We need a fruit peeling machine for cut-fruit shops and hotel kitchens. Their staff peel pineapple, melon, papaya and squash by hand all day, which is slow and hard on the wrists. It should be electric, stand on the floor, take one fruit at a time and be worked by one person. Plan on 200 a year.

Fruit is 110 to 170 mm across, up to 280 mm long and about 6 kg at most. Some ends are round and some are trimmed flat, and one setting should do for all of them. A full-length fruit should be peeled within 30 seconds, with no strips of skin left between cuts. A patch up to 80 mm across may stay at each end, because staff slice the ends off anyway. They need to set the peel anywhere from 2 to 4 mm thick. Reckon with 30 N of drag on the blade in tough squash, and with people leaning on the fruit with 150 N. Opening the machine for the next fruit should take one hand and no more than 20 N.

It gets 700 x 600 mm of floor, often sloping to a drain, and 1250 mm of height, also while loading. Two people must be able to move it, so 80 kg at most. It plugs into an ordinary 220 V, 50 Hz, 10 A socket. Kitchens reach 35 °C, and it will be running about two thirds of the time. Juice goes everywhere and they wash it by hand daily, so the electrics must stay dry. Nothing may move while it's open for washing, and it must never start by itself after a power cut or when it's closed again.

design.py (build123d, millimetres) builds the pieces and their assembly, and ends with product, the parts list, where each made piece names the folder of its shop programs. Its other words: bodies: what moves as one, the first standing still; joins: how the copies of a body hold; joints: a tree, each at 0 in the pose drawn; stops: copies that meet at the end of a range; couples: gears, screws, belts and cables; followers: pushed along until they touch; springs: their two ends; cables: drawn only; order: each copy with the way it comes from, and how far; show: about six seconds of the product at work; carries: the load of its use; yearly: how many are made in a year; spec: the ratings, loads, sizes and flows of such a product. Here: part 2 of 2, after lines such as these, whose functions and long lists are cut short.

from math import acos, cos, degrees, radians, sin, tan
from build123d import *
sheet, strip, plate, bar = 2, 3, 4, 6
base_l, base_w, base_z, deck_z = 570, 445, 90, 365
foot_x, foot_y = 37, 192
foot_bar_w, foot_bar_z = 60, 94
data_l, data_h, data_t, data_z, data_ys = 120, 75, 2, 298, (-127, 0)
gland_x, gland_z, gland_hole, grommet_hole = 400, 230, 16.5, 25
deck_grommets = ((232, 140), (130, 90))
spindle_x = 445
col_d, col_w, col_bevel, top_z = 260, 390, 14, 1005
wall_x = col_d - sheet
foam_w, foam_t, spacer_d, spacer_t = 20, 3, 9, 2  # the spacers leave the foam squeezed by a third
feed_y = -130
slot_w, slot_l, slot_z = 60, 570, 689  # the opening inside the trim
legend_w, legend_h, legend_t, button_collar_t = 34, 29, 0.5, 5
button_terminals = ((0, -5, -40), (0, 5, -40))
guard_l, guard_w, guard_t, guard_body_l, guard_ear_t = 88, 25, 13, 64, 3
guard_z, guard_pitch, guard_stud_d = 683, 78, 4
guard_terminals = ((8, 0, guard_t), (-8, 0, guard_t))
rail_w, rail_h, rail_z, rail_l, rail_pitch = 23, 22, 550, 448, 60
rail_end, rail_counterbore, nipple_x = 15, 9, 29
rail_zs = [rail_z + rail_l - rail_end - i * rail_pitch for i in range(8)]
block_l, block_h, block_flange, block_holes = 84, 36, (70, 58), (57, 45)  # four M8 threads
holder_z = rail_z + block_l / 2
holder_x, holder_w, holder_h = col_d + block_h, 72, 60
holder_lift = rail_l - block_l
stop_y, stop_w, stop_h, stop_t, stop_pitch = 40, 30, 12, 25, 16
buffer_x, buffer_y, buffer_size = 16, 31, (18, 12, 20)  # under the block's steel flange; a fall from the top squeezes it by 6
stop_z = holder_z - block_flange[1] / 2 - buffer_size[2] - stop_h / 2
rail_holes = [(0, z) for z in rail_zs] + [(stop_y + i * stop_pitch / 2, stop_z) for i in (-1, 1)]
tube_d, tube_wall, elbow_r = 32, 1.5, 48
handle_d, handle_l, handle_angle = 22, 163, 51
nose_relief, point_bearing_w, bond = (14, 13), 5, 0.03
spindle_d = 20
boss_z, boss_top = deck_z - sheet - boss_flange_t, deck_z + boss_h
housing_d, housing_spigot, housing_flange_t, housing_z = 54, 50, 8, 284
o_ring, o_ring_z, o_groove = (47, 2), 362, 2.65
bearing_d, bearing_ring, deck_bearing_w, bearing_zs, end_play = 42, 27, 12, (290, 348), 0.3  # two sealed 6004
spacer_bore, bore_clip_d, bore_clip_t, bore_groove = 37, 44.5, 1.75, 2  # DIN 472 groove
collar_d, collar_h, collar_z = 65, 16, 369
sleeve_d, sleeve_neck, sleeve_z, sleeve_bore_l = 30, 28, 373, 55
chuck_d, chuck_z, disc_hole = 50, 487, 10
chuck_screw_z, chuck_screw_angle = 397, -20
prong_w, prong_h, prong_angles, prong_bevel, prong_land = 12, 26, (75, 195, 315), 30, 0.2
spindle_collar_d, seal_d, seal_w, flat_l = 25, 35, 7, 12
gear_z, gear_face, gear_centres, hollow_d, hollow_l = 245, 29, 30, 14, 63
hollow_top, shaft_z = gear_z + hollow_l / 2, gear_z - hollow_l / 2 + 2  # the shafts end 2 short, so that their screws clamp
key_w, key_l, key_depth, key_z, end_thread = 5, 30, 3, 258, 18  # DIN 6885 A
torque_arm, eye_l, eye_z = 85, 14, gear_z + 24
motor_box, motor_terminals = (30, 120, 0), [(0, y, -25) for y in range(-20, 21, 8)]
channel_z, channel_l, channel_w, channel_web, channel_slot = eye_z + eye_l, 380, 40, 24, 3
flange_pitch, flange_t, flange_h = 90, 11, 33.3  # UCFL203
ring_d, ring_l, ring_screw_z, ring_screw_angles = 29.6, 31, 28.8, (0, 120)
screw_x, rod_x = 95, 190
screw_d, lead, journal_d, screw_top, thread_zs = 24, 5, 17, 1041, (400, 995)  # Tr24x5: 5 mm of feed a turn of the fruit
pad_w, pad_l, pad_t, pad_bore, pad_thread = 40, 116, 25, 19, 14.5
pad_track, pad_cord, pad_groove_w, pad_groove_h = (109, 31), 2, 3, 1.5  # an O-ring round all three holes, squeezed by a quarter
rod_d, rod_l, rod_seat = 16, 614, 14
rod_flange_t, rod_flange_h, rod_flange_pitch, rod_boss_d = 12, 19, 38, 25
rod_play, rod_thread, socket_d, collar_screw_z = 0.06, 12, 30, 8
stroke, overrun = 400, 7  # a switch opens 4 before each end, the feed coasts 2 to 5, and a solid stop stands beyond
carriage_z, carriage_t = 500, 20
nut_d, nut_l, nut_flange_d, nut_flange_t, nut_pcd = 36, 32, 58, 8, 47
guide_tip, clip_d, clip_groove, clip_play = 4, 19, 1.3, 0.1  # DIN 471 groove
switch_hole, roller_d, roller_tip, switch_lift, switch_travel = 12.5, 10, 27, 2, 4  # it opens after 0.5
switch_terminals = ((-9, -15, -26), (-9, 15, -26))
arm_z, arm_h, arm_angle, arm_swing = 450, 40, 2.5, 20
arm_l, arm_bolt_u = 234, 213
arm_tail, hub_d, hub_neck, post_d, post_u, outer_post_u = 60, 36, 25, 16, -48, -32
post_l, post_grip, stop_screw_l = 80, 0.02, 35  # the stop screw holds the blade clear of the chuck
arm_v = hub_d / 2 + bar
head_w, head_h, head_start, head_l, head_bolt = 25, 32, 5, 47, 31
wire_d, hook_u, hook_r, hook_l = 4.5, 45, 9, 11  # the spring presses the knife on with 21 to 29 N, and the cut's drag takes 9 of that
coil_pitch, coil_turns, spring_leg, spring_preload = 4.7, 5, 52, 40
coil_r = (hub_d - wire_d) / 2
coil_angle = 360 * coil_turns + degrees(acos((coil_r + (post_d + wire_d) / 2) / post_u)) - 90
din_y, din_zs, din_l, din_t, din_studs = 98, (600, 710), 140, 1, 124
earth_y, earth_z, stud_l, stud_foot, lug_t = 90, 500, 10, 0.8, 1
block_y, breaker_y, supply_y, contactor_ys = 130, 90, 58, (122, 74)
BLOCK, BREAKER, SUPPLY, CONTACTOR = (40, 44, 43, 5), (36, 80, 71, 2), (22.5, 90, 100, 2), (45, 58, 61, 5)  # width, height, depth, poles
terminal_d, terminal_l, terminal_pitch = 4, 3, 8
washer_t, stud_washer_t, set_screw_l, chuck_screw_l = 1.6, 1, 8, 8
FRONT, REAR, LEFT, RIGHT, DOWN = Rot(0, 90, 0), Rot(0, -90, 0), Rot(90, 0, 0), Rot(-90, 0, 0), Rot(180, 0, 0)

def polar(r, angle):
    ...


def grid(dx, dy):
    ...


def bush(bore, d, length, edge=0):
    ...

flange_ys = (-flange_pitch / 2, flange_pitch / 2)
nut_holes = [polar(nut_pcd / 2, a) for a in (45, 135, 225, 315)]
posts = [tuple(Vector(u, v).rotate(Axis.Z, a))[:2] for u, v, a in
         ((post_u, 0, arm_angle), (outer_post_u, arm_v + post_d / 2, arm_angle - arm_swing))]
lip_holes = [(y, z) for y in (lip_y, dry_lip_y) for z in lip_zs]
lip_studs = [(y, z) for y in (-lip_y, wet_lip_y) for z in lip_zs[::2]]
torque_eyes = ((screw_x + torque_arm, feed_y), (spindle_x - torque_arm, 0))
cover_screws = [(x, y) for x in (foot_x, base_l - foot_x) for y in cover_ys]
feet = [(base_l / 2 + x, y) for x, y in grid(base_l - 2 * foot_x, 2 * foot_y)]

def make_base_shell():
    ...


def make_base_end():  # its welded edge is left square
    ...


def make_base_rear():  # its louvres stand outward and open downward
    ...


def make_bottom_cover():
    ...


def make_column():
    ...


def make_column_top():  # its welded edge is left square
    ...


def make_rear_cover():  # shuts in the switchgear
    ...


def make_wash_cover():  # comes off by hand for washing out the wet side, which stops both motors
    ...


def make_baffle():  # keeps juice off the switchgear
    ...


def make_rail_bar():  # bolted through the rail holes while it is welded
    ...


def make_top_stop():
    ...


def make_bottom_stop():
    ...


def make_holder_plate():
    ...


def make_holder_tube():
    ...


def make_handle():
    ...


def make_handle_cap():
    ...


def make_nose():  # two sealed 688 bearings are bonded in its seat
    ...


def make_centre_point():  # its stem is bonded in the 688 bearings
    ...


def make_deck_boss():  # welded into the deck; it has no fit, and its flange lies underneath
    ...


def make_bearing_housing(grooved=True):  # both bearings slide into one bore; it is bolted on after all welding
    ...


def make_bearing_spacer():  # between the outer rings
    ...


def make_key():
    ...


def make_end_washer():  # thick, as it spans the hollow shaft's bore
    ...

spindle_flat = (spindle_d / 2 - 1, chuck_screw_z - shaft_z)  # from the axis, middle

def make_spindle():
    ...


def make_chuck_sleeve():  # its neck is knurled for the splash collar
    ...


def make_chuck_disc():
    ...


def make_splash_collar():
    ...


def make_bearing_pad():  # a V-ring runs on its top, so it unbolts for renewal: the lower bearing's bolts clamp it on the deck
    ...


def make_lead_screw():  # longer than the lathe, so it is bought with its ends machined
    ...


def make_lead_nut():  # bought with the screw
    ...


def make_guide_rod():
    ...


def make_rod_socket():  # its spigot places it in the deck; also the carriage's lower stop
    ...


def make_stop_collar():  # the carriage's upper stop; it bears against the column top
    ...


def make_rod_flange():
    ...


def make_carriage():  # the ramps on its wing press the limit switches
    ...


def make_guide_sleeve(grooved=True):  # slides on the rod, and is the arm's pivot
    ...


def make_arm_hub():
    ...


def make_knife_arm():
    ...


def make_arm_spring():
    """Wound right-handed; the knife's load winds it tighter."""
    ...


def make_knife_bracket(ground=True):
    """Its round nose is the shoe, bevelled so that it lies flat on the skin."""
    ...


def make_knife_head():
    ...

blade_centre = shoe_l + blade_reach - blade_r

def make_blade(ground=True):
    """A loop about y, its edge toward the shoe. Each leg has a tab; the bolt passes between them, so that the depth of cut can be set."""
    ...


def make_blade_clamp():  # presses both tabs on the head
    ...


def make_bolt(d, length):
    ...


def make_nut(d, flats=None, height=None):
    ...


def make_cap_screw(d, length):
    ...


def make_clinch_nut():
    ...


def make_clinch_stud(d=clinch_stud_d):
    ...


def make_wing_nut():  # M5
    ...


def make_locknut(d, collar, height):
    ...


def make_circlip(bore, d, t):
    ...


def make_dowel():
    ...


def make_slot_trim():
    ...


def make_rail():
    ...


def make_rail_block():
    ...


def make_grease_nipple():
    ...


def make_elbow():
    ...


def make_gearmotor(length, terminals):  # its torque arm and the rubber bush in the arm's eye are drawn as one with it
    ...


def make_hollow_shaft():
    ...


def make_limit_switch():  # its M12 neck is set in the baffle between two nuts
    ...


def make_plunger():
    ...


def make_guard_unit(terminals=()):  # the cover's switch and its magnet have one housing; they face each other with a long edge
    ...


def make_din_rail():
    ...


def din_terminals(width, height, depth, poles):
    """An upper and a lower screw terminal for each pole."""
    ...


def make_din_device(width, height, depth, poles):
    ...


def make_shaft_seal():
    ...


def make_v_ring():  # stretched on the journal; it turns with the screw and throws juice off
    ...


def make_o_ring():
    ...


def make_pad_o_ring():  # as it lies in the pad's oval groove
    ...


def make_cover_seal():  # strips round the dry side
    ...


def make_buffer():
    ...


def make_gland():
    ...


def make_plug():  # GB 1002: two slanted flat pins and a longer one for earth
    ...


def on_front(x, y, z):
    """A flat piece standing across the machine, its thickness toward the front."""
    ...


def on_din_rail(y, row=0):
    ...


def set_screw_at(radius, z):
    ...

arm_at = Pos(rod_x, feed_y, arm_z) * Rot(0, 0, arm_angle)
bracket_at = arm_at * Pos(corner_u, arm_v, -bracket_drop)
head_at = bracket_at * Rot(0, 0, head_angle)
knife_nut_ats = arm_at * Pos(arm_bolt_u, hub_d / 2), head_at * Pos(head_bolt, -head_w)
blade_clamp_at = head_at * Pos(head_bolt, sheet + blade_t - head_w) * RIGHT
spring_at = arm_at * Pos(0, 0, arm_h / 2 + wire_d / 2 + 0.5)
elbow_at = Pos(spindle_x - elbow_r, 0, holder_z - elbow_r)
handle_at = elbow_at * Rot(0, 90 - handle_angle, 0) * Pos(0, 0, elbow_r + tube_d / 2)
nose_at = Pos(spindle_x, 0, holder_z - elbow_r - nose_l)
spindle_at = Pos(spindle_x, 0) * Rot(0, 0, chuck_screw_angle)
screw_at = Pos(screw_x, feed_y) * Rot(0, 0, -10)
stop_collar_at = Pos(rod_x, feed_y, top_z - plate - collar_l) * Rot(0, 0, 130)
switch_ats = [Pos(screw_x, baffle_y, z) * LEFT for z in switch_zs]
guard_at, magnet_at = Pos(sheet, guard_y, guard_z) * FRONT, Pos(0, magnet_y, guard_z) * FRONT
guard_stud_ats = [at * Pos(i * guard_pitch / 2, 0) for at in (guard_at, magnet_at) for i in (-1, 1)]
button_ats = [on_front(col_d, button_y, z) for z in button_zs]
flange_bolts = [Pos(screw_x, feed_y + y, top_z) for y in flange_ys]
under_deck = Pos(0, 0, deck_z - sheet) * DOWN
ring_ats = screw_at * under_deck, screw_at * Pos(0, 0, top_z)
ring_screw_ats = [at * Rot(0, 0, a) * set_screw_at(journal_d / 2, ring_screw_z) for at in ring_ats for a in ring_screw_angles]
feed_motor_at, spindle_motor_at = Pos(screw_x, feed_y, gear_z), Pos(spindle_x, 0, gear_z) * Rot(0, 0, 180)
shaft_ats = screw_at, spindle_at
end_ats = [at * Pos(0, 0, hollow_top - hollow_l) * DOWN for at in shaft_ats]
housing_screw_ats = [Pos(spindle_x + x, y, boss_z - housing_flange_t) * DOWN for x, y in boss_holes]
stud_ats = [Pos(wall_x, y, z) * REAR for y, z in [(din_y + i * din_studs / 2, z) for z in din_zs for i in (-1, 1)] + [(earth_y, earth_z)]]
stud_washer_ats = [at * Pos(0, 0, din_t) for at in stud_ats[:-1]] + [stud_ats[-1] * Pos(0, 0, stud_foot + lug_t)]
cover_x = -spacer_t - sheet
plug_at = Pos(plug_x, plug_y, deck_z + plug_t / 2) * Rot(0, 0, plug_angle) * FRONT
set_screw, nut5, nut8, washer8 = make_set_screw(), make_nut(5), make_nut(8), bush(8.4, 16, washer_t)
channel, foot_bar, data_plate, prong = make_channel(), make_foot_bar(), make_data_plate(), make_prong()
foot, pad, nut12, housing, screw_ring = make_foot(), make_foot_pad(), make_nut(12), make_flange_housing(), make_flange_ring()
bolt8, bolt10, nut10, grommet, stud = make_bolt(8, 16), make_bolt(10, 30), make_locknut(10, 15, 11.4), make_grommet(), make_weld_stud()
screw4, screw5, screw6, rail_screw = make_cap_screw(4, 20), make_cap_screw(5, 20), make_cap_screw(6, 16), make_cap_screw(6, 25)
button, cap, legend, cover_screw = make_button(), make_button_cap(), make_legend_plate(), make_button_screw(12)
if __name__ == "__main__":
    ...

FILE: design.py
    switch, plunger, dowel, contactor = make_limit_switch(), make_plunger(), make_dowel(), make_din_device(*CONTACTOR)
    assembly = Compound(children=[
        Pos(0, 0, deck_z) * make_base_shell(),  # Base shell-1
        on_front(base_l - sheet, 0, deck_z) * make_base_end(),  # Base end-1

        on_front(0, 0, deck_z) * make_base_rear(),  # Base rear-1
        *[Pos(x, 0, channel_z) * channel for x, _ in torque_eyes],  # Channel
        *[Pos(x, 0, foot_bar_z) * Rot(0, 0, a) * foot_bar for x, a in ((foot_x, 0), (base_l - foot_x, 180))],  # Foot bar
        *[Pos(*p, foot_bar_z + bar) * make_nut(12, 19, 10) for p in feet],  # Weld nut
        *[Pos(*p) * foot for p in feet],  # Foot
        *[Pos(*p) * pad for p in feet],  # Foot pad
        *[Pos(*p, foot_bar_z) * DOWN * nut12 for p in feet],  # Foot locknut
        Pos(0, 0, foot_bar_z - sheet) * make_bottom_cover(),  # Bottom cover-1
        *[Pos(*p, foot_bar_z - sheet) * DOWN * cover_screw for p in cover_screws],  # Cover screw with thread lock
        *[on_front(base_l, y, data_z) * data_plate for y in data_ys],  # Data plate
        Pos(0, 0, deck_z) * make_column(),  # Column-1
        Pos(0, 0, top_z - plate) * make_column_top(),  # Column top-1
        Pos(0, 0, deck_z) * make_baffle(),  # Baffle-1
        on_front(cover_x, 0, deck_z) * make_rear_cover(),  # Rear cover-1
        on_front(-spacer_t, 0, deck_z) * make_cover_seal(),  # Cover seal-1
        *[on_front(-spacer_t, y, z) * bush(5.3, spacer_d, spacer_t) for y, z in lip_holes],  # Cover spacer
        *[Pos(sheet, y, z) * FRONT * make_clinch_nut() for y, z in lip_holes],  # Cover nut
        *[Pos(cover_x, y, z) * REAR * cover_screw for y, z in lip_holes],  # Cover screw with thread lock
        on_front(-sheet, 0, deck_z) * make_wash_cover(),  # Wash cover-1
        *[Pos(sheet, y, z) * REAR * make_clinch_stud() for y, z in lip_studs],  # Cover stud
        *[Pos(-sheet, y, z) * REAR * Rot(0, 0, 90) * make_wing_nut() for y, z in lip_studs],  # Wing nut
        guard_at * make_guard_unit(guard_terminals),  # Cover switch-1
        magnet_at * make_guard_unit(),  # Cover magnet-1
        *[at * Pos(0, 0, -sheet) * make_clinch_stud(guard_stud_d) for at in guard_stud_ats],  # Interlock stud
        *[at * Pos(0, 0, guard_ear_t) * make_locknut(guard_stud_d, 6.6, 5) for at in guard_stud_ats],  # Interlock nut
        on_front(col_d, feed_y, slot_z) * make_slot_trim(),  # Slot trim-1
        on_front(wall_x - bar, 0, stop_z) * make_rail_bar(),  # Rail bar-1
        Pos(col_d, 0, rail_z) * make_rail(),  # Rail-1
        *[Pos(col_d + rail_h - rail_counterbore, 0, z) * FRONT * rail_screw for z in rail_zs],  # Rail screw with thread sealant
        *[Pos(col_d + stop_t, y, z) * FRONT * make_cap_screw(6, 35) for y, z in rail_holes[-2:]],  # Buffer screw with thread sealant
        Pos(col_d, stop_y, stop_z) * FRONT * make_bottom_stop(),  # Bottom stop-1
        Pos(col_d + buffer_x, buffer_y, stop_z + stop_h / 2) * make_buffer(),  # Buffer-1
        Pos(col_d, 0, rail_z + rail_l) * make_top_stop(),  # Top stop-1
        Pos(col_d, 0, holder_z) * make_rail_block(),  # Rail block-1
        Pos(col_d + nipple_x, 0, holder_z + block_l / 2) * make_grease_nipple(),  # Grease nipple-1
        on_front(holder_x, 0, holder_z) * make_holder_plate(),  # Holder plate-1
        *[Pos(holder_x + plate, y, holder_z + z) * FRONT * washer8 for y, z in grid(*block_holes)],  # Holder locking washer
        *[Pos(holder_x + plate + washer_t, y, holder_z + z) * FRONT * bolt8 for y, z in grid(*block_holes)],  # Holder bolt
        Pos(holder_x + plate, 0, holder_z) * FRONT * make_holder_tube(),  # Holder tube-1
        elbow_at * make_elbow(),  # Elbow-1
        handle_at * make_handle(),  # Handle-1
        handle_at * Pos(0, 0, handle_l) * make_handle_cap(),  # Handle cap-1
        nose_at * make_nose(),  # Nose-1
        *[nose_at * Pos(0, 0, z) * bush(10.6, 16, point_bearing_w, 0.2) for z in (0, point_bearing_w)],  # Point bearing outer
        *[nose_at * Pos(0, 0, z) * bush(8, 10.6, point_bearing_w, 0.2) for z in (0, point_bearing_w)],  # Point bearing inner
        nose_at * make_centre_point(),  # Centre point-1
        Pos(spindle_x, 0, boss_z) * make_deck_boss(),  # Deck boss-1
        Pos(spindle_x, 0, housing_z) * make_bearing_housing(),  # Bearing housing-1
        *[at * screw6 for at in housing_screw_ats],  # Drive screw with thread lock
        Pos(spindle_x, 0, o_ring_z) * make_o_ring(),  # Housing O-ring-1
        Pos(spindle_x, 0, boss_top - seal_w) * make_shaft_seal(),  # Shaft seal-1
        *[Pos(spindle_x, 0, z) * bush(bearing_ring, bearing_d, deck_bearing_w, 0.3) for z in bearing_zs],  # Deck bearing outer
        *[Pos(spindle_x, 0, z) * bush(spindle_d, bearing_ring, deck_bearing_w, 0.3) for z in bearing_zs],  # Deck bearing inner
        Pos(spindle_x, 0, bearing_zs[0] + deck_bearing_w) * make_bearing_spacer(),  # Bearing spacer-1
        Pos(spindle_x, 0, bearing_zs[0] - bore_groove) * make_circlip(37, bore_clip_d, bore_clip_t),  # Housing circlip-1
        spindle_at * Pos(0, 0, shaft_z) * make_spindle(),  # Spindle-1
        spindle_at * Pos(0, 0, sleeve_z) * make_chuck_sleeve(),  # Chuck sleeve-1
        spindle_at * Pos(spindle_flat[0] + chuck_screw_l, 0, chuck_screw_z) * FRONT * make_cap_screw(5, chuck_screw_l),  # Chuck screw with thread lock patch-1
        Pos(spindle_x, 0, chuck_z - sheet) * make_chuck_disc(),  # Chuck disc-1
        *[Pos(spindle_x, 0, chuck_z) * Rot(0, 0, a + 180) * Pos(1 - chuck_d / 2, sheet / 2) * LEFT * prong for a in prong_angles],  # Prong
        Pos(spindle_x, 0, collar_z) * make_splash_collar(),  # Splash collar-1
        spindle_motor_at * make_gearmotor(140, 5),  # Spindle motor-1
        spindle_at * Pos(0, 0, gear_z) * make_hollow_shaft(),  # Spindle motor shaft-1
        feed_motor_at * make_gearmotor(125, 6),  # Feed motor-1
        screw_at * Pos(0, 0, gear_z) * make_hollow_shaft(),  # Feed motor shaft-1
        *[at * Pos(0, 0, shaft_z) * make_key() for at in shaft_ats],  # Key
        *[at * make_end_washer() for at in end_ats],  # End washer
        *[at * Pos(0, 0, plate) * screw6 for at in end_ats],  # Drive screw with thread lock
        *[Pos(*p, eye_z) * DOWN * make_bolt(8, 30) for p in torque_eyes],  # Torque bolt
        *[Pos(*p, channel_z + strip) * washer8 for p in torque_eyes],  # Washer
        *[Pos(*p, channel_z + strip + washer_t) * make_locknut(8, 12.2, 9.2) for p in torque_eyes],  # Torque nut
        screw_at * Pos(0, 0, shaft_z) * make_lead_screw(),  # Lead screw-1
        Pos(screw_x, feed_y, deck_z) * make_bearing_pad(),  # Bearing pad-1
        Pos(screw_x, feed_y, deck_z + pad_groove_h / 2) * make_pad_o_ring(),  # Pad O-ring-1
        Pos(screw_x, feed_y, deck_z + pad_t) * make_v_ring(),  # Screw seal-1
        *[Pos(screw_x, feed_y) * at * housing for at in (under_deck, Pos(0, 0, top_z))],  # Screw bearing
        *[at * screw_ring for at in ring_ats],  # Screw bearing ring
        *[Pos(screw_x, feed_y + y) * under_deck * Pos(0, 0, flange_t) * make_bolt(10, 25) for y in flange_ys],  # Pad bolt with thread lock
        *[at * Pos(0, 0, flange_t) * bolt10 for at in flange_bolts],  # Bearing bolt
        *[at * Pos(0, 0, -plate) * DOWN * nut10 for at in flange_bolts],  # Bearing nut
        *[at * set_screw for at in ring_screw_ats],  # Set screw with thread lock
        stop_collar_at * set_screw_at(rod_d / 2, collar_screw_z) * set_screw,  # Set screw with thread lock-5
        Pos(rod_x, feed_y, deck_z) * make_rod_socket(),  # Rod socket-1

        Pos(rod_x, feed_y, top_z + rod_seat) * make_guide_rod(),  # Guide rod-1
        stop_collar_at * make_stop_collar(),  # Stop collar-1
        Pos(rod_x, feed_y, top_z) * make_rod_flange(),  # Rod flange-1
        Pos(rod_x, feed_y, top_z + rod_flange_h) * cover_screw,  # Rod screw with thread lock-1
        *[Pos(rod_x, feed_y + i * rod_flange_pitch / 2, top_z + rod_flange_t) * screw4 for i in (-1, 1)],  # Small screw
        Pos(rod_x, feed_y, carriage_z) * make_carriage(),  # Carriage-1
        Pos(rod_x, feed_y, arm_z - arm_h / 2) * make_guide_sleeve(),  # Guide sleeve-1
        Pos(rod_x, feed_y, carriage_z + carriage_t + clip_play) * make_circlip(clip_d, 24.5, 1.2),  # Circlip-1

        *[Pos(rod_x + x, feed_y + y, carriage_z + carriage_t - post_l) * dowel for x, y in posts],  # Stop post
        Pos(screw_x, feed_y, carriage_z + carriage_t) * make_lead_nut(),  # Lead nut-1
        *[Pos(screw_x + x, feed_y + y, carriage_z + carriage_t + nut_flange_t) * screw5 for x, y in nut_holes],  # Nut screw with thread lock
        arm_at * Pos(0, 0, -arm_h / 2) * make_arm_hub(),  # Arm hub-1
        arm_at * Pos(0, arm_v) * LEFT * make_knife_arm(),  # Knife arm-1
        spring_at * make_arm_spring(),  # Arm spring-1
        arm_at * Pos(post_u, post_d / 2 + stop_screw_l) * RIGHT * make_bolt(6, stop_screw_l),  # Stop screw-1
        arm_at * Pos(post_u, arm_v) * RIGHT * make_nut(6),  # Stop locknut-1
        bracket_at * make_knife_bracket(),  # Knife bracket-1
        head_at * make_knife_head(),  # Knife head-1
        head_at * Pos(blade_centre, sheet - head_w) * make_blade(),  # Blade-1
        arm_at * Pos(arm_bolt_u, arm_v + strip) * RIGHT * make_bolt(8, 25),  # Bracket bolt-1
        blade_clamp_at * make_blade_clamp(),  # Blade clamp-1
        blade_clamp_at * Pos(0, 0, strip) * make_cap_screw(8, 20),  # Blade bolt-1
        *[at * LEFT * washer8 for at in knife_nut_ats],  # Knife locking washer
        *[at * LEFT * Pos(0, 0, washer_t) * nut8 for at in knife_nut_ats],  # Knife nut
        *[at * switch for at in switch_ats],  # Limit switch
        *[at * Pos(0, 0, -pressed) * plunger for at, pressed in zip(switch_ats, (switch_lift, 0))],  # Switch plunger
        *[at * side * make_nut(12, 14, 3) for side in (Pos(0, 0, -sheet) * DOWN, Pos()) for at in switch_ats],  # Switch nut
        *[at * legend for at in button_ats],  # Legend plate
        *[at * Pos(0, 0, legend_t) * bush(22.1, 28, button_collar_t) for at in button_ats],  # Button collar
        *[at * Pos(0, 0, -sheet) * DOWN * make_nut(22, 27, 4) for at in button_ats],  # Button nut
        *[at * button for at in button_ats[::2]],  # Start button
        button_ats[1] * button,  # Stop button-1
        button_ats[0] * cap,  # Up cap-1
        button_ats[1] * cap,  # Stop cap-1
        button_ats[2] * cap,  # Down cap-1
        *[at * stud for at in stud_ats[:-1]],  # Rail stud
        stud_ats[-1] * stud,  # Earth stud-1
        stud_ats[-1] * Pos(0, 0, stud_foot) * bush(5.3, 10, lug_t),  # Earth lug-1
        *[at * bush(5.3, 10, stud_washer_t) for at in stud_washer_ats],  # Stud locking washer
        *[at * Pos(0, 0, stud_washer_t) * nut5 for at in stud_washer_ats],  # Stud nut
        *[on_din_rail(din_y, row) * make_din_rail() for row in (0, 1)],  # Mounting rail
        on_din_rail(block_y) * make_din_device(*BLOCK),  # Terminal block-1
        on_din_rail(breaker_y) * make_din_device(*BREAKER),  # Breaker-1
        on_din_rail(supply_y) * make_din_device(*SUPPLY),  # Control supply-1
        *[on_din_rail(y, 1) * contactor for y in contactor_ys],  # Contactor
        *[Pos(*p, deck_z) * grommet for p in deck_grommets],  # Grommet
        Pos(gland_x, base_w / 2, gland_z) * RIGHT * make_gland(),  # Cord gland-1
        Pos(gland_x, base_w / 2 - sheet, gland_z) * LEFT * make_nut(16, 22, 5),  # Gland nut-1
        plug_at * make_plug(),  # Mains plug-1
    ])


# ---------------------------------------------------------------- product

STAINLESS = "stainless steel 304"
HARD = "stainless steel 420"


def made(names, material=STAINLESS, finish="stainless steel", **more):
    return {name: {"folder": name.lower().replace(" ", "_"), "material": material, "finish": finish, **more}
            for name in names.split(", ")}


def bought(what, finish="stainless steel", material=STAINLESS, **more):
    return {"bought": what, "finish": finish, "material": material, **more}


def thread(d, start, end, male=False, pitch=None):
    return {"male": male, "d": d, "pitch": pitch or {5: 0.8, 6: 1, 8: 1.25, 12: 1.75}[d], "from": start, "to": end}


def side_thread(z, inner, outer, angle):
    return thread(6, [*polar(outer, angle), z], [*polar(inner, angle), z])


def copies(name, *numbers):
    """Copies by number: the first n, or from one number to another."""
    first, last = numbers if len(numbers) == 2 else (1, *numbers)
    return [f"{name}-{n}" for n in range(first, last + 1)]


def ones(names):
    """Copies by name; one without a number is the first."""
    return [n if n[-1].isdigit() or n[0] == "@" else n + "-1" for n in names.split(", ")] if isinstance(names, str) else names


def join(kind, first, others):
    return [[*ones(first), other, kind] for other in ones(others)]


def put(names, way=None, travel=None, **more):
    return {"put": ones(names), **({"from": list(way), "travel": travel} if way else {}), **more}


def group(name, *steps):
    return {"group": name, "steps": list(steps)}


def point(at, *xyz):
    return list((at * Pos(*xyz)).position)


def way(at, *xyz):
    return [a - b for a, b in zip(point(at, *xyz), at.position)]


X, Y, Z, NX, NY, NZ = (1, 0, 0), (0, 1, 0), (0, 0, 1), (-1, 0, 0), (0, -1, 0), (0, 0, -1)
START, STOP = (f"push button 22 mm, momentary, normally {contact}, 6 A 250 V" for contact in ("open", "closed"))
GEARBOX = "IP55, size 030, 7.5 to 1, 187 rpm, hollow shaft 14 with keyway, rubber-bushed torque arm, capacitor, thermal cut-out on two leads"
SPINDLE_MOTOR = f"worm gearmotor 220 V 120 W, {GEARBOX}"
FEED_MOTOR = f"reversible worm gearmotor 220 V 60 W with friction brake, {GEARBOX}"
SWITCH = "drip-proof roller plunger limit switch, M12 panel neck, normally closed, 15 A 250 V"
FOOT = "levelling foot M12 with rubber pad"

pieces = {
    **made("Base shell, Base end, Base rear, Channel, Foot bar, Bottom cover, Data plate, Column, Column top, Baffle, Rear cover, Wash cover, Rail bar"),
    **made("Bottom stop, Top stop, Holder plate, Holder tube, Handle, Handle cap, Nose, Centre point"),
    **made("Deck boss, Bearing housing, Bearing spacer, Spindle, End washer, Chuck sleeve, Chuck disc, Prong"),
    **made("Bearing pad, Rod socket, Guide rod, Stop collar, Arm hub, Knife arm, Knife bracket, Knife head, Blade clamp"),
    **made("Splash collar", "acetal (POM)", "black plastic"),
    **made("Rod flange", "aluminium 6061-T6", "aluminium"),
    **made("Carriage", "aluminium 6061-T6", "aluminium"),
    **made("Guide sleeve", "phosphor bronze", "bronze"),
    **made("Arm spring", "stainless spring steel 301"),
    **made("Blade", HARD),
    **{name: bought(size) for name, size in {
        "Cover screw with thread lock": "ISO7380 M5x12", "Rod screw with thread lock": "ISO7380 M5x12",
        "Rail screw with thread sealant": "ISO4762 M6x25", "Buffer screw with thread sealant": "ISO4762 M6x35", "Wing nut": "DIN315 M5",
        "Drive screw with thread lock": "ISO4762 M6x16", "Nut screw with thread lock": "ISO4762 M5x20",
        "Chuck screw with thread lock patch": "ISO4762 M5x8", "Pad bolt with thread lock": "ISO4017 M10x25",
        "Small screw": "ISO4762 M4x20", "Set screw with thread lock": "ISO4026 M6x8", "Holder bolt": "ISO4017 M8x16", "Stop screw": "ISO4017 M6x35",
        "Bracket bolt": "ISO4017 M8x25", "Blade bolt": "ISO4762 M8x20", "Bearing bolt": "ISO4017 M10x30", "Stud nut": "ISO4032 M5",
        "Stop locknut": "ISO4032 M6", "Knife nut": "ISO4032 M8", "Bearing nut": "ISO7040 M10", "Foot locknut": "ISO4032 M12",
        "Torque bolt": "ISO4017 M8x30", "Torque nut": "ISO7040 M8", "Washer": "ISO7089 M8", "Stop post": "ISO2338 16x80",
        "Interlock nut": "ISO10511 M4"}.items()},
    **{name: bought(size, material=HARD) for name, size in {
        "Cover nut": "CLINCH M5", "Cover stud": "STUD M5x12", "Point bearing outer": "BEARING 688", "Point bearing inner": "BEARING 688",
        "Deck bearing outer": "BEARING 6004", "Deck bearing inner": "BEARING 6004", "Interlock stud": "STUD M4x12"}.items()},
    "Weld nut": bought("hexagon weld nut DIN 929 M12", threads=[thread(12, [0, 0, 0], [0, 0, 10])]),
    **{name: bought("weld stud ISO 13918 M5x10", threads=[thread(5, [0, 0, stud_foot], [0, 0, stud_l], True)]) for name in ("Rail stud", "Earth stud")},
    **{f"{name} locking washer": bought("ribbed lock washer M8, 8.4 x 16 x 1.6") for name in ("Knife", "Holder")},
    "Stud locking washer": bought("serrated lock washer DIN 6798 M5"),
    "Circlip": bought("circlip DIN 471 20 x 1.2", material="stainless spring steel 301"),
    "Housing circlip": bought("circlip DIN 472 42 x 1.75", material="stainless spring steel 301"),
    "Housing O-ring": bought("ORING 47x2", "black rubber", "rubber NBR"),
    "Pad O-ring": bought("O-ring 77 x 2, 70 Shore A", "black rubber", "rubber NBR"),
    "Key": bought("parallel key DIN 6885 A 5 x 5 x 30"),
    "Cover spacer": bought("spacer ring 5.3 x 9 x 2"),
    "Cover seal": bought("self-adhesive closed-cell EPDM foam strip 20 x 3", "black rubber", "foam"),
    "Buffer": bought("polyurethane buffer block 18 x 12 x 20, 90 Shore A", "black rubber", "TPU"),
    "Earth lug": bought("ring terminal M5", "tin", "copper"),
    "Foot": bought(FOOT, "chrome", threads=[thread(12, [0, 0, 36], [0, 0, 120], True)]),
    "Foot pad": bought(FOOT, "dark grey rubber", "rubber NBR"),
    "Slot trim": bought("clip-on rubber edge trim, U section for 2 mm sheet", "black rubber", "rubber EPDM"),
    "Rail": bought("profile rail for linear ball guide, size 25, 448 long", "steel", HARD),
    "Rail block": bought("linear ball bearing block, size 25, flanged", "blackened steel", HARD, grams=550, threads=[
        *[thread(8, [block_h, y, z], [block_h - 12, y, z]) for y, z in grid(*block_holes)],
        thread(6, [nipple_x, 0, block_l / 2], [nipple_x, 0, block_l / 2 - 7])]),
    "Grease nipple": bought("grease nipple DIN 71412 M6", "chrome", threads=[thread(6, [0, 0, 0], [0, 0, -5], True)]),
    "Lead screw": bought(f"rolled trapezoidal lead screw Tr24x5, {screw_top - shaft_z:.0f} long, with 17 mm journals and a keyed 14 mm end", threads=[
        thread(screw_d, *[[0, 0, z - shaft_z] for z in thread_zs], True, lead), thread(6, [0, 0, 0], [0, 0, end_thread])]),
    "Lead nut": bought("flanged lead screw nut Tr24x5 7H, ISO 2904", "bronze", "phosphor bronze",
                       threads=[thread(screw_d, [0, 0, nut_flange_t], [0, 0, -nut_l], pitch=lead)]),
    "Elbow": bought("90 degree weld elbow 32 x 1.5, radius 48"),
    "Shaft seal": bought("rotary shaft seal 20 x 35 x 7", "black rubber", "rubber NBR"),
    "Screw seal": bought("V-ring shaft seal VA-16, for 15.5 to 17.5", "black rubber", "rubber NBR"),
    "Screw bearing": bought("flange bearing UCFL203", "#2f4a40 paint", "cast iron"),
    "Screw bearing ring": bought("flange bearing UCFL203", "steel", "bearing steel 100Cr6",
                                 threads=[side_thread(ring_screw_z, journal_d / 2, ring_d / 2, a) for a in ring_screw_angles]),
    "Spindle motor": bought(SPINDLE_MOTOR, "grey paint", "aluminium A380", grams=4700),
    "Spindle motor shaft": bought(SPINDLE_MOTOR, "steel", "steel C45"),
    "Feed motor": bought(FEED_MOTOR, "grey paint", "aluminium A380", grams=3800),
    "Feed motor shaft": bought(FEED_MOTOR, "steel", "steel C45"),
    "Limit switch": bought(SWITCH, "dark grey plastic", "PBT-GF30 V0", threads=[thread(12, [0, 0, 9], [0, 0, -7], True, 1)]),
    "Cover switch": bought("coded magnetic safety switch 88 x 25 x 13, IP69K, closed within 10 mm of its magnet and open beyond 22, 24 V DC 1 A",
                           "red plastic", "PBT-GF30 V0"),
    "Cover magnet": bought("coded magnet 88 x 25 x 13, sealed to IP69K", "red plastic", "PBT-GF30 V0"),
    "Switch plunger": bought(SWITCH),
    "Switch nut": bought("panel nut M12x1", "nickel", "brass C360", threads=[thread(12, [0, 0, 0], [0, 0, 3], pitch=1)]),
    **{name: bought(unit, "chrome", "PBT-GF30 V0", threads=[thread(22, [0, 0, 0], [0, 0, -12], True, 1)])
       for name, unit in (("Start button", START), ("Stop button", STOP))},
    **{f"{name} cap": bought(unit, f"{colour} plastic", "PC")
       for name, unit, colour in (("Up", START, "#12a08c"), ("Stop", STOP, "#d8203a"), ("Down", START, "#f0a010"))},
    "Button collar": bought("sealing collar 22 mm", "black plastic", "PA6"),
    "Button nut": bought("panel nut M22x1", "black plastic", "PA6", threads=[thread(22, [0, 0, 0], [0, 0, 4], pitch=1)]),
    "Legend plate": bought("legend plate 22 mm", "white plastic", "PVC"),
    "Mounting rail": bought("top-hat rail IEC 60715 35 x 7.5"),
    "Terminal block": bought("terminal block, two bridged N and three bridged PE ways, 2.5 mm2, rail clip", "grey plastic", "PA6 V0"),
    "Breaker": bought("residual-current circuit breaker 230 V C4 30 mA, two protected poles, rail clip", "white plastic", "PA6 V0"),
    "Control supply": bought("power supply 230 V to 24 V DC 15 W, double insulated, short-circuit proof, rail clip", "grey plastic", "PC V0"),
    "Contactor": bought("mini contactor 9 A, 3 NO + 1 NC, coil 24 V DC with suppressor, rail clip", "grey plastic", "PA6 V0"),
    "Grommet": bought("rubber grommet for a 25 mm hole", "black rubber", "rubber EPDM"),
    "Cord gland": bought("GLAND M16", "black plastic", "PA6"),
    "Gland nut": bought("gland locknut M16x1.5", "black plastic", "PA6", threads=[thread(16, [0, 0, 0], [0, 0, 5], pitch=1.5)]),
    "Mains plug": bought("earthed three-pin mains plug 250 V 10 A, moulded on its cord", "black plastic", "PVC"),
}


# Wiring; the motors' terminals face down, the cover switch's the front and all others the rear
def tips(at, terminals, end=(-terminal_l, 0, 0)):
    return [point(Pos(end) * at, *p) for p in terminals]


def poles(y, device, row=0):
    return [tips(on_din_rail(y, row), pair) for pair in din_terminals(*device)]


clamps = sum(poles(block_y, BLOCK), [])
neutral, earth = clamps[:4], clamps[4:]  # one conductor in each clamp
live_pole, neutral_pole = poles(breaker_y, BREAKER)  # the cord comes in at the lower clamps
(plus, supply_live), (minus, supply_neutral) = poles(supply_y, SUPPLY)
up_k, down_k = (dict(zip(("coil", "break", "latch", "feed", "spin"), poles(y, CONTACTOR, 1))) for y in contactor_ys)
up_b, stop_b, down_b = (tips(at, button_terminals) for at in button_ats)
low_limit, top_limit = (tips(at, switch_terminals) for at in switch_ats)
guard = tips(guard_at, guard_terminals, (terminal_l, 0, 0))
motor_leads = "earth", "neutral", "cut-out in", "cut-out out", "run", "reverse"
spin_m, feed_m = (dict(zip(motor_leads, tips(at * Pos(motor_box), motor_terminals, (0, 0, -terminal_l))))
                  for at in (spindle_motor_at, feed_motor_at))
earth_lug = point(stud_ats[-1], 5, 0, stud_foot + lug_t)


def wire(colour, start, end, *via, leaves=NX, arrives=X):
    stops = [(start, leaves), *via, (end, arrives)]
    return {"d": 2.5, "finish": f"{colour} plastic", "through": [["frame", list(p), list(d)] for p, d in stops]}


def to_motor(lane, colour, start, end, leaves=NX):
    """Down through the deck; lane keeps the leads apart."""
    x, y, _ = Vector(deck_grommets[1]) + Vector(polar(5, 40 * lane))
    return wire(colour, start, end, ((x, y, deck_z + 15), NZ), ((x, y, gear_z - 30), NZ), leaves=leaves, arrives=Z)


wiring = [
    wire("brown", live_pole[0], supply_live), wire("brown", live_pole[0], up_k["spin"][0]),
    wire("brown", up_k["spin"][0], up_k["feed"][0]), wire("brown", up_k["feed"][0], down_k["spin"][0]),
    wire("brown", down_k["spin"][0], down_k["feed"][0]), wire("brown", up_k["spin"][1], down_k["spin"][1]),
    wire("blue", neutral_pole[0], neutral[0]), wire("blue", neutral[2], supply_neutral), wire("green", earth[0], earth_lug),
    *[to_motor(lane, *lead_wire) for lane, lead_wire in enumerate((
        ("brown", down_k["spin"][1], spin_m["run"]), ("blue", neutral[1], spin_m["neutral"]), ("green", earth[3], spin_m["earth"]),
        ("brown", up_k["feed"][1], feed_m["run"]), ("black", down_k["feed"][1], feed_m["reverse"]),
        ("blue", neutral[3], feed_m["neutral"]), ("green", earth[5], feed_m["earth"]),
        # 24 V, its minus earthed: plus passes both motors' cut-outs, the cover switch and then Stop, so a trip drops the latch and nothing restarts
        ("red", plus, spin_m["cut-out in"]), ("red", guard[0], feed_m["cut-out out"], X)))],
    wire("red", spin_m["cut-out out"], feed_m["cut-out in"], leaves=NZ, arrives=Z), wire("green", minus, earth[2]),
    wire("white", minus, down_k["coil"][1]), wire("white", down_k["coil"][1], up_k["coil"][1]),
    wire("red", guard[1], stop_b[0], leaves=X), wire("red", stop_b[1], up_b[0]), wire("red", stop_b[1], down_b[0])]
for own, other, push, limit in ((up_k, down_k, up_b, top_limit), (down_k, up_k, down_b, low_limit)):
    below = [(x - 25, y + 15, z - 50) for x, y, z in limit]
    wiring += [  # each direction latches itself, and is broken by its limit switch and by the other direction
        wire("red", push[0], own["latch"][0]), wire("red", push[1], own["latch"][1]),
        wire("red", own["latch"][1], limit[0], (below[0], Z)), wire("red", limit[1], other["break"][0], (below[1], NZ)),
        wire("red", other["break"][1], own["coil"][0])]

sheath_end = (wall_x - 35, block_y, din_zs[0] - BLOCK[1] / 2 - 30)
wiring += [wire(colour, pole[1], sheath_end, arrives=NZ) for colour, pole in (("brown", live_pole), ("blue", neutral_pole), ("green", earth))]
cord_route = [  # no bend has a radius under three times the cord's diameter
    ("frame", sheath_end), ("frame", (*deck_grommets[0], deck_z + 25)), ("frame", (*deck_grommets[0], deck_z - 25)),
    ("frame", (gland_x - 70, 150, gland_z + 20)), ("frame", (gland_x, base_w / 2 - 15, gland_z)), ("frame", (gland_x, base_w / 2 + 25, gland_z)),
    *[("frame", p) for p in ((414, 286, 237), (485, 272, 298), (519, 212, 360), (508, 160, 403), (483, 78, 433))],
    *[("holder", p) for p in ((468, 10, 450), (462, -36, 498), (454, -50, 560), (441, -26, 601), (429, 17, 612), (438, 49, 589), (484, 54, 549),
                              (514, 7, 554), (509, -27, 586), (476, -37, 622), (438, -8, 634), (421, 21, 617), (424, 57, 559), (441, 82, 478),
                              (469, 48, 460), (489, 11, 480), (493, -33, 567), (466, -34, 613), (430, -18, 625), (398, 9, 611), (380, 35, 588))],
    *[("frame", p) for p in ((344, 127, 457), (355, 159, 396), (374, 161, 384), point(plug_at, 0, 0, 0))]]
cord_ways = {0: NZ, 1: NZ, 2: NZ, 4: Y, 5: Y, len(cord_route) - 1: way(plug_at, 0, 0, 1)}


def cord_way(i):
    """Along the circle through a point and its two neighbours."""
    before, here, after = (Vector(p) for _, p in cord_route[i - 1:i + 2])
    return sum((step / step.dot(step) for step in (here - before, after - here)), Vector()).normalized()


cord = {"d": 8, "finish": "black rubber", "through": [
    [body, list(p), list(cord_ways.get(i) or cord_way(i))] for i, (body, p) in enumerate(cord_route)]}

along_arm, across_arm, along_head, across_head = way(arm_at, 1, 0, 0), way(arm_at, 0, 1, 0), way(head_at, 1, 0, 0), way(head_at, 0, 1, 0)
spindle_side, screw_side = way(spindle_at, 1, 0, 0), way(screw_at, 1, 0, 0)
turns = 360 / lead  # degrees of the screw for each millimetre


def times(vector, factor):
    return [c * factor for c in vector]


def slide(name, at, axis, ends, **more):
    return {"name": name, "type": "slide", "on": "frame", "moves": name, "at": at, "axis": list(axis), "range": ends, **more}


def hinge(name, x, y, z, on="frame", **more):
    return {"name": name, "type": "hinge", "on": on, "moves": name, "at": [x, y, z], "axis": list(Z), **more}


product = {
    "name": "Fruit peeling machine",
    "yearly": 200,
    "pieces": pieces,
    "bodies": {
        "frame": ["Base shell-1"],
        "holder": ones("Rail block, Grease nipple, Holder plate, Holder tube, Elbow, Handle, Handle cap, Nose")
        + copies("Holder locking washer", 4) + copies("Holder bolt", 4) + copies("Point bearing outer", 2),
        "point": ["Centre point-1", *copies("Point bearing inner", 2)],
        "spindle": ones("Spindle, Spindle motor shaft, Key-2, End washer-2, Drive screw with thread lock-6, Chuck sleeve, Chuck screw with thread lock patch, "
                        "Chuck disc, Splash collar") + copies("Deck bearing inner", 2) + copies("Prong", 3),
        "feed": ones("Lead screw, Feed motor shaft, Key-1, End washer-1, Drive screw with thread lock-5, Screw seal")
        + copies("Screw bearing ring", 2) + copies("Set screw with thread lock", 4),
        "carriage": ones("Carriage, Guide sleeve, Circlip, Lead nut") + copies("Stop post", 2) + copies("Nut screw with thread lock", 4),
        "arm": ones("Arm hub, Knife arm, Stop screw, Stop locknut, Knife bracket, Knife head, Blade, Blade clamp, Bracket bolt, Blade bolt")
        + copies("Knife locking washer", 2) + copies("Knife nut", 2),
        "low limit": ["Switch plunger-1"], "top limit": ["Switch plunger-2"],
        "up": ["Up cap-1"], "stop": ["Stop cap-1"], "down": ["Down cap-1"]},

    "joins": [
        # TIG welds; the studs behind the column's front are stud welded
        *join("weld", "Base shell", copies("Channel", 2) + copies("Foot bar", 2)),
        *join("weld", "Base shell", "Base end, Base rear, Deck boss, Rod socket, Column, Baffle"),
        *join("weld", "Base rear", "Foot bar-1"), *join("weld", "Base end", "Foot bar-2"),
        *join("weld", "Foot bar-1", copies("Weld nut", 2)), *join("weld", "Foot bar-2", copies("Weld nut", 3, 4)),
        *join("weld", "Column", "Column top, Baffle, Rail bar, Top stop"), *join("weld", "Baffle", "Column top"),
        *join("weld", "Column", ["Earth stud-1", *copies("Rail stud", 4)]),
        *join("weld", "Holder tube", "Holder plate, Elbow"), *join("weld", "Elbow", "Nose, Handle"), *join("weld", "Handle", "Handle cap"),
        *join("weld", "Chuck disc", ["Chuck sleeve-1", *copies("Prong", 3)]),
        *join("weld", "Arm hub", "Knife arm"), *join("weld", "Knife bracket", "Knife head"),
        *join("press", "Column", copies("Cover nut", 3) + copies("Cover stud", 2)),
        *join("press", "Baffle", copies("Cover nut", 4, 6) + copies("Cover stud", 3, 4) + copies("Interlock stud", 2)),
        *join("press", "Wash cover", copies("Interlock stud", 3, 4)),
        *join("press", "Bearing housing", "Shaft seal"), *join("press", "Spindle", copies("Deck bearing inner", 2)),
        *join("press", "Lead screw", "Screw seal"), *join("press", "Chuck sleeve", "Splash collar"),
        *join("press", "Carriage", "Guide sleeve, Stop post-1, Stop post-2"),
        *join("glue", "Nose", copies("Point bearing outer", 2)), *join("glue", "Centre point", copies("Point bearing inner", 2)),  # retaining compound
        *join("glue", "Base end", copies("Data plate", 2)), *join("glue", "Rear cover", "Cover seal"), *join("glue", "Bottom stop", "Buffer"),
        *join("snap", "Circlip", "Guide sleeve"), *join("snap", "Housing circlip", "Bearing housing"),  # they are sprung with pliers
        *join("clamp", "Mounting rail-1", "Terminal block, Breaker, Control supply"),  # by their own spring clips
        *join("clamp", "Mounting rail-2", copies("Contactor", 2)),
        *join("clamp", "Column", "Slot trim"), *join("rests", "Mains plug", "Base shell")],

    "joints": [
        slide("holder", [col_d + rail_h / 2, 0, holder_z], Z, [0, holder_lift], holds_by="hand"),  # let go, it sinks by its 11 N
        hinge("point", spindle_x, 0, holder_z - elbow_r, "holder"),
        hinge("spindle", spindle_x, 0, boss_z),
        hinge("feed", screw_x, feed_y, deck_z, range=[-(stroke + overrun) * turns, overrun * turns]),
        slide("carriage", [rod_x, feed_y, carriage_z], Z, [-overrun, stroke + overrun]),
        hinge("arm", rod_x, feed_y, arm_z, "carriage", range=[-arm_swing, 0]),
        slide("low limit", point(switch_ats[0], 0, 0, 0), Y, [-switch_lift, switch_travel - switch_lift]),
        slide("top limit", point(switch_ats[1], 0, 0, 0), Y, [0, switch_travel]),
        *[slide(name, point(at, 0, 0, 10), NX, [0, 2.5]) for name, at in zip(("up", "stop", "down"), button_ats)]],
    "stops": [{"joint": joint, "at": at, "between": ones(pair)} for joint, at, pair in (
        ("holder", 0, "Rail block, Buffer"), ("holder", holder_lift, "Rail block, Top stop"),
        ("carriage", -overrun, "Guide sleeve, Rod socket"), ("carriage", stroke + overrun, "Guide sleeve, Stop collar"),
        ("arm", 0, "Stop screw, Stop post-1"), ("arm", -arm_swing, "Knife arm, Stop post-2"))],
    "couples": [{"follows": "carriage", "drive": "feed", "ratio": -1 / turns, "between": ones("Lead nut, Lead screw")}],
    "followers": [{"joint": joint, "between": [plunger, "Carriage-1"], "toward": -1}
                  for joint, plunger in zip(("low limit", "top limit"), copies("Switch plunger", 2))],
    "springs": [{"copy": "Arm spring-1", "to": ["arm", point(spring_at, hook_u, coil_r, -hook_r - hook_l)],
                 "from": ["carriage", point(spring_at * Rot(0, 0, coil_angle), -spring_leg, coil_r, coil_pitch * coil_angle / 360)]}],
    "cables": [cord, *wiring],
    "order": [
        # the cabinet is welded first
        put("Base shell"), put("Deck boss", NZ, 300), put("Rod socket", Z, 20), put(copies("Channel", 2), NZ, 300),
        put("Base rear", NX, 20), put("Base end", X, 20),
        group("rear bar", put("Foot bar-1"), put(copies("Weld nut", 2), Z, 20)), put("@rear bar", NZ, 40),
        group("front bar", put("Foot bar-2"), put(copies("Weld nut", 3, 4), Z, 20)), put("@front bar", NZ, 40),
        group("column", put("Column"), put(copies("Cover nut", 3) + copies("Cover stud", 2), X, 15), put("Rail bar", NX, 280), put("Top stop", X, 20),
              put([*copies("Rail stud", 4), "Earth stud-1"], NX, 280)), put("@column", Z, 80),
        group("baffle", put("Baffle"), put(copies("Cover nut", 4, 6) + copies("Cover stud", 3, 4), X, 15), put(copies("Interlock stud", 2), NX, 15)),
        put("@baffle", Z, 660), put("Column top", Z, 20),
        put(copies("Grommet", 2), Z, 20), put("Cord gland", Y, 20), put("Gland nut", NY, 20), put("Slot trim", X, 20),
        # knife feed
        *[group(f"limit {n}", put([f"Limit switch-{n}", f"Switch plunger-{n}"]), put(f"Switch nut-{n}", NY, 35)) for n in (1, 2)],
        *[put(f"@limit {n}", path=[[0, 85, 0], [-130, 0, 0]]) for n in (1, 2)], put(copies("Switch nut", 3, 4), path=[[0, -30, 0], [-130, 0, 0]]),
        # the spring is wound up by its preload while the first post goes in
        group("carriage", put("Arm hub"), put("Knife arm", across_arm, 20), put("Stop locknut", across_arm, 10), put("Stop screw", across_arm, 35),
              put("Guide sleeve", NZ, 100), put("Arm spring", Z, 60), put("Carriage", Z, 30), put("Circlip", Z, 10), put(copies("Stop post", 2), Z, 90),
              put("Lead nut", Z, 40), put(copies("Nut screw with thread lock", 4), Z, 25)), put("@carriage", path=[times(along_arm, -170), [-280, 0, 0]]),
        put("Stop collar", NX, 230), put("Guide rod", Z, 660), put("Rod flange", Z, 20), put(copies("Small screw", 2), Z, 25),
        put("Rod screw with thread lock", Z, 20), put("Set screw with thread lock-5", way(stop_collar_at, 1, 0, 0), 12),
        group("pad", put("Bearing pad"), put("Pad O-ring", NZ, 10)), put("@pad", path=[[0, 0, 5], [0, 20, 0], [-130, 0, 0]]),
        put("Screw seal", path=[[0, 0, 5], [-150, 0, 0]]), put("Lead screw", Z, 830),
        put("Screw bearing-2, Screw bearing ring-2", Z, 45), put(copies("Bearing bolt", 2), Z, 35),
        put(copies("Bearing nut", 2), path=[[0, 0, -25], [-35, 0, 0], [0, 16, 0], [-100, 0, 0]]),
        # each of the screw's bearings is tightened with the carriage wound to its end, which lines it up with the rod
        put("Screw bearing-1, Screw bearing ring-1", NZ, 300), put(copies("Pad bolt with thread lock", 2), NZ, 30),
        *[put(f"Set screw with thread lock-{n}", way(at, 0, 0, 1), 12) for n, at in enumerate(ring_screw_ats, 1)], put("Key-1", screw_side, 10),
        # the spindle is built on the bench: the bearings are pressed on by their inner rings, and the seal goes on over a fitting sleeve
        group("shaft", put("Spindle"), put("Deck bearing inner-1, Deck bearing outer-1", NZ, 90), put("Bearing spacer", Z, 130),
              put("Deck bearing inner-2, Deck bearing outer-2", Z, 90), put("Key-2", spindle_side, 10)),
        group("spindle unit", put("Bearing housing"), put("@shaft", NZ, 150), put("Housing circlip", NZ, 80),
              put("Shaft seal", Z, 70), put("Housing O-ring", Z, 70)),
        put("@spindle unit", NZ, 350), put(copies("Drive screw with thread lock", 4), NZ, 20),
        # each gearmotor slides on to its shaft from below, and needs no lining up
        put("Feed motor, Feed motor shaft", path=[[0, 0, -70], [60, 0, 0], [0, 0, -150]]),
        put("Spindle motor, Spindle motor shaft", path=[[0, 0, -70], [-60, 0, 0], [0, 0, -150]]),
        put(copies("End washer", 2), NZ, 10), put(copies("Drive screw with thread lock", 5, 6), NZ, 20),
        put(copies("Torque bolt", 2), NZ, 35),
        *[put(copies(name, 2), path=[[0, 0, 20], [-45, 0, 0], [0, -50, 0], [0, 0, -250]]) for name in ("Washer", "Torque nut")],
        # chuck, holder and knife
        group("chuck", put("Chuck sleeve"), put("Chuck disc", Z, 10), put(copies("Prong", 3), Z, 10), put("Splash collar", NZ, 20)),
        put("@chuck", Z, 70), put("Chuck screw with thread lock patch", spindle_side, 12),
        put("Rail", X, 20), put(copies("Rail screw with thread sealant", 8), X, 40), put("Rail block", NZ, 90), put("Grease nipple", Z, 10),
        group("stop", put("Bottom stop"), put("Buffer", Z, 10)), put("@stop", Y, 40), put(copies("Buffer screw with thread sealant", 2), X, 40),
        group("holder", put("Holder plate"), put("Holder tube", X, 20), put("Elbow", X, 20), put("Nose", NZ, 20),
              put("Handle", way(handle_at, 0, 0, 1), 20), put("Handle cap", way(handle_at, 0, 0, 1), 20),
              put("Point bearing outer-2, Point bearing inner-2", NZ, 20), put("Point bearing outer-1, Point bearing inner-1", NZ, 20),
              put("Centre point", NZ, 20)),
        put("@holder", Z, 150), put(copies("Holder locking washer", 4), X, 10), put(copies("Holder bolt", 4), X, 20),
        group("knife", put("Knife bracket"), put("Knife head", times(across_head, -1), 20), put("Blade", along_head, 50),
              put("Blade clamp", times(along_head, -1), 45), put("Blade bolt", across_head, 45),
              put("Knife locking washer-2", times(across_head, -1), 20), put("Knife nut-2", times(across_head, -1), 20)),
        put("@knife", Z, 200), put("Bracket bolt", across_arm, 30),
        put("Knife locking washer-1", times(across_arm, -1), 20), put("Knife nut-1", times(across_arm, -1), 20),
        # switchgear and covers
        *[put(names, path=[[20, 0, 0], [0, 60, 0], [-60, 0, 0]]) for names in ("Cover switch", copies("Interlock nut", 2))],
        put(copies("Legend plate", 3), X, 10), put(copies("Button collar", 3), X, 10),
        *[put(unit, X, 60) for unit in ("Start button-1, Up cap", "Stop button, Stop cap", "Start button-2, Down cap")],
        put(copies("Button nut", 3), NX, 50),
        group("supply row", put("Mounting rail-1"), *[put(name, Y, 150) for name in ones("Control supply, Breaker, Terminal block")]),
        group("contactor row", put("Mounting rail-2"), *[put(name, Y, 150) for name in ones("Contactor-2, Contactor-1")]),
        put("@supply row", NX, 280), put("@contactor row", NX, 280),
        put("Earth lug", NX, 20), put(copies("Stud locking washer", 5), NX, 20), put(copies("Stud nut", 5), NX, 20),
        group("cover", put("Rear cover"), put("Cover seal", X, 10), put(copies("Cover spacer", 6), X, 10)), put("@cover", NX, 20),
        put(copies("Cover screw with thread lock", 7, 12), NX, 20),
        group("wash cover", put("Wash cover"), put(copies("Interlock stud", 3, 4), NX, 15), put("Cover magnet", X, 15),
              put(copies("Interlock nut", 3, 4), X, 15)), put("@wash cover", NX, 20), put(copies("Wing nut", 4), NX, 20),
        put("Bottom cover", NZ, 20), put(copies("Cover screw with thread lock", 6), NZ, 20),
        put(copies("Foot locknut", 4), NZ, 20), *[put([f"Foot-{n}", f"Foot pad-{n}"], NZ, 60) for n in range(1, 5)],
        put(copies("Data plate", 2), X, 10), put("Mains plug", Z, 40)],
    "show": [
        {"move": {"holder": 220}, "seconds": 1}, {"move": {"holder": 190, "up": 2.5}, "seconds": 0.5},
        {"move": {"up": 0, "feed": -100 * turns, "spindle": 1080, "point": 1080, "arm": -12}, "seconds": 1.5, "steady": True},
        {"move": {"feed": -200 * turns, "spindle": 2160, "point": 2160, "arm": 0}, "seconds": 1.5, "steady": True},
        {"move": {"stop": 2.5}, "seconds": 0.3}, {"move": {"stop": 0, "down": 2.5}, "seconds": 0.3},
        {"move": {"down": 0, "feed": 0, "spindle": 4320, "point": 4320}, "seconds": 1.5, "steady": True},
        {"move": {"holder": 0}, "seconds": 0.7}],
    "carries": [{"on": ["Chuck disc-1"], "newtons": 150}],
    "spec": {"size": [None, None, screw_top], "volts": 220, "watts": 360, "rpm": 187,  # the motors draw 360 W and give 180
             "work": [{"drive": "feed", "by": "motor", "out": "carriage", "travel": stroke + 2 * overrun, "newtons": 100, "rated": 2000}],
             "loads": [{"joint": "spindle", "newton_metres": 4.5}, {"on": "Knife bracket-1", "newtons": 30, "way": along_arm}]},
}
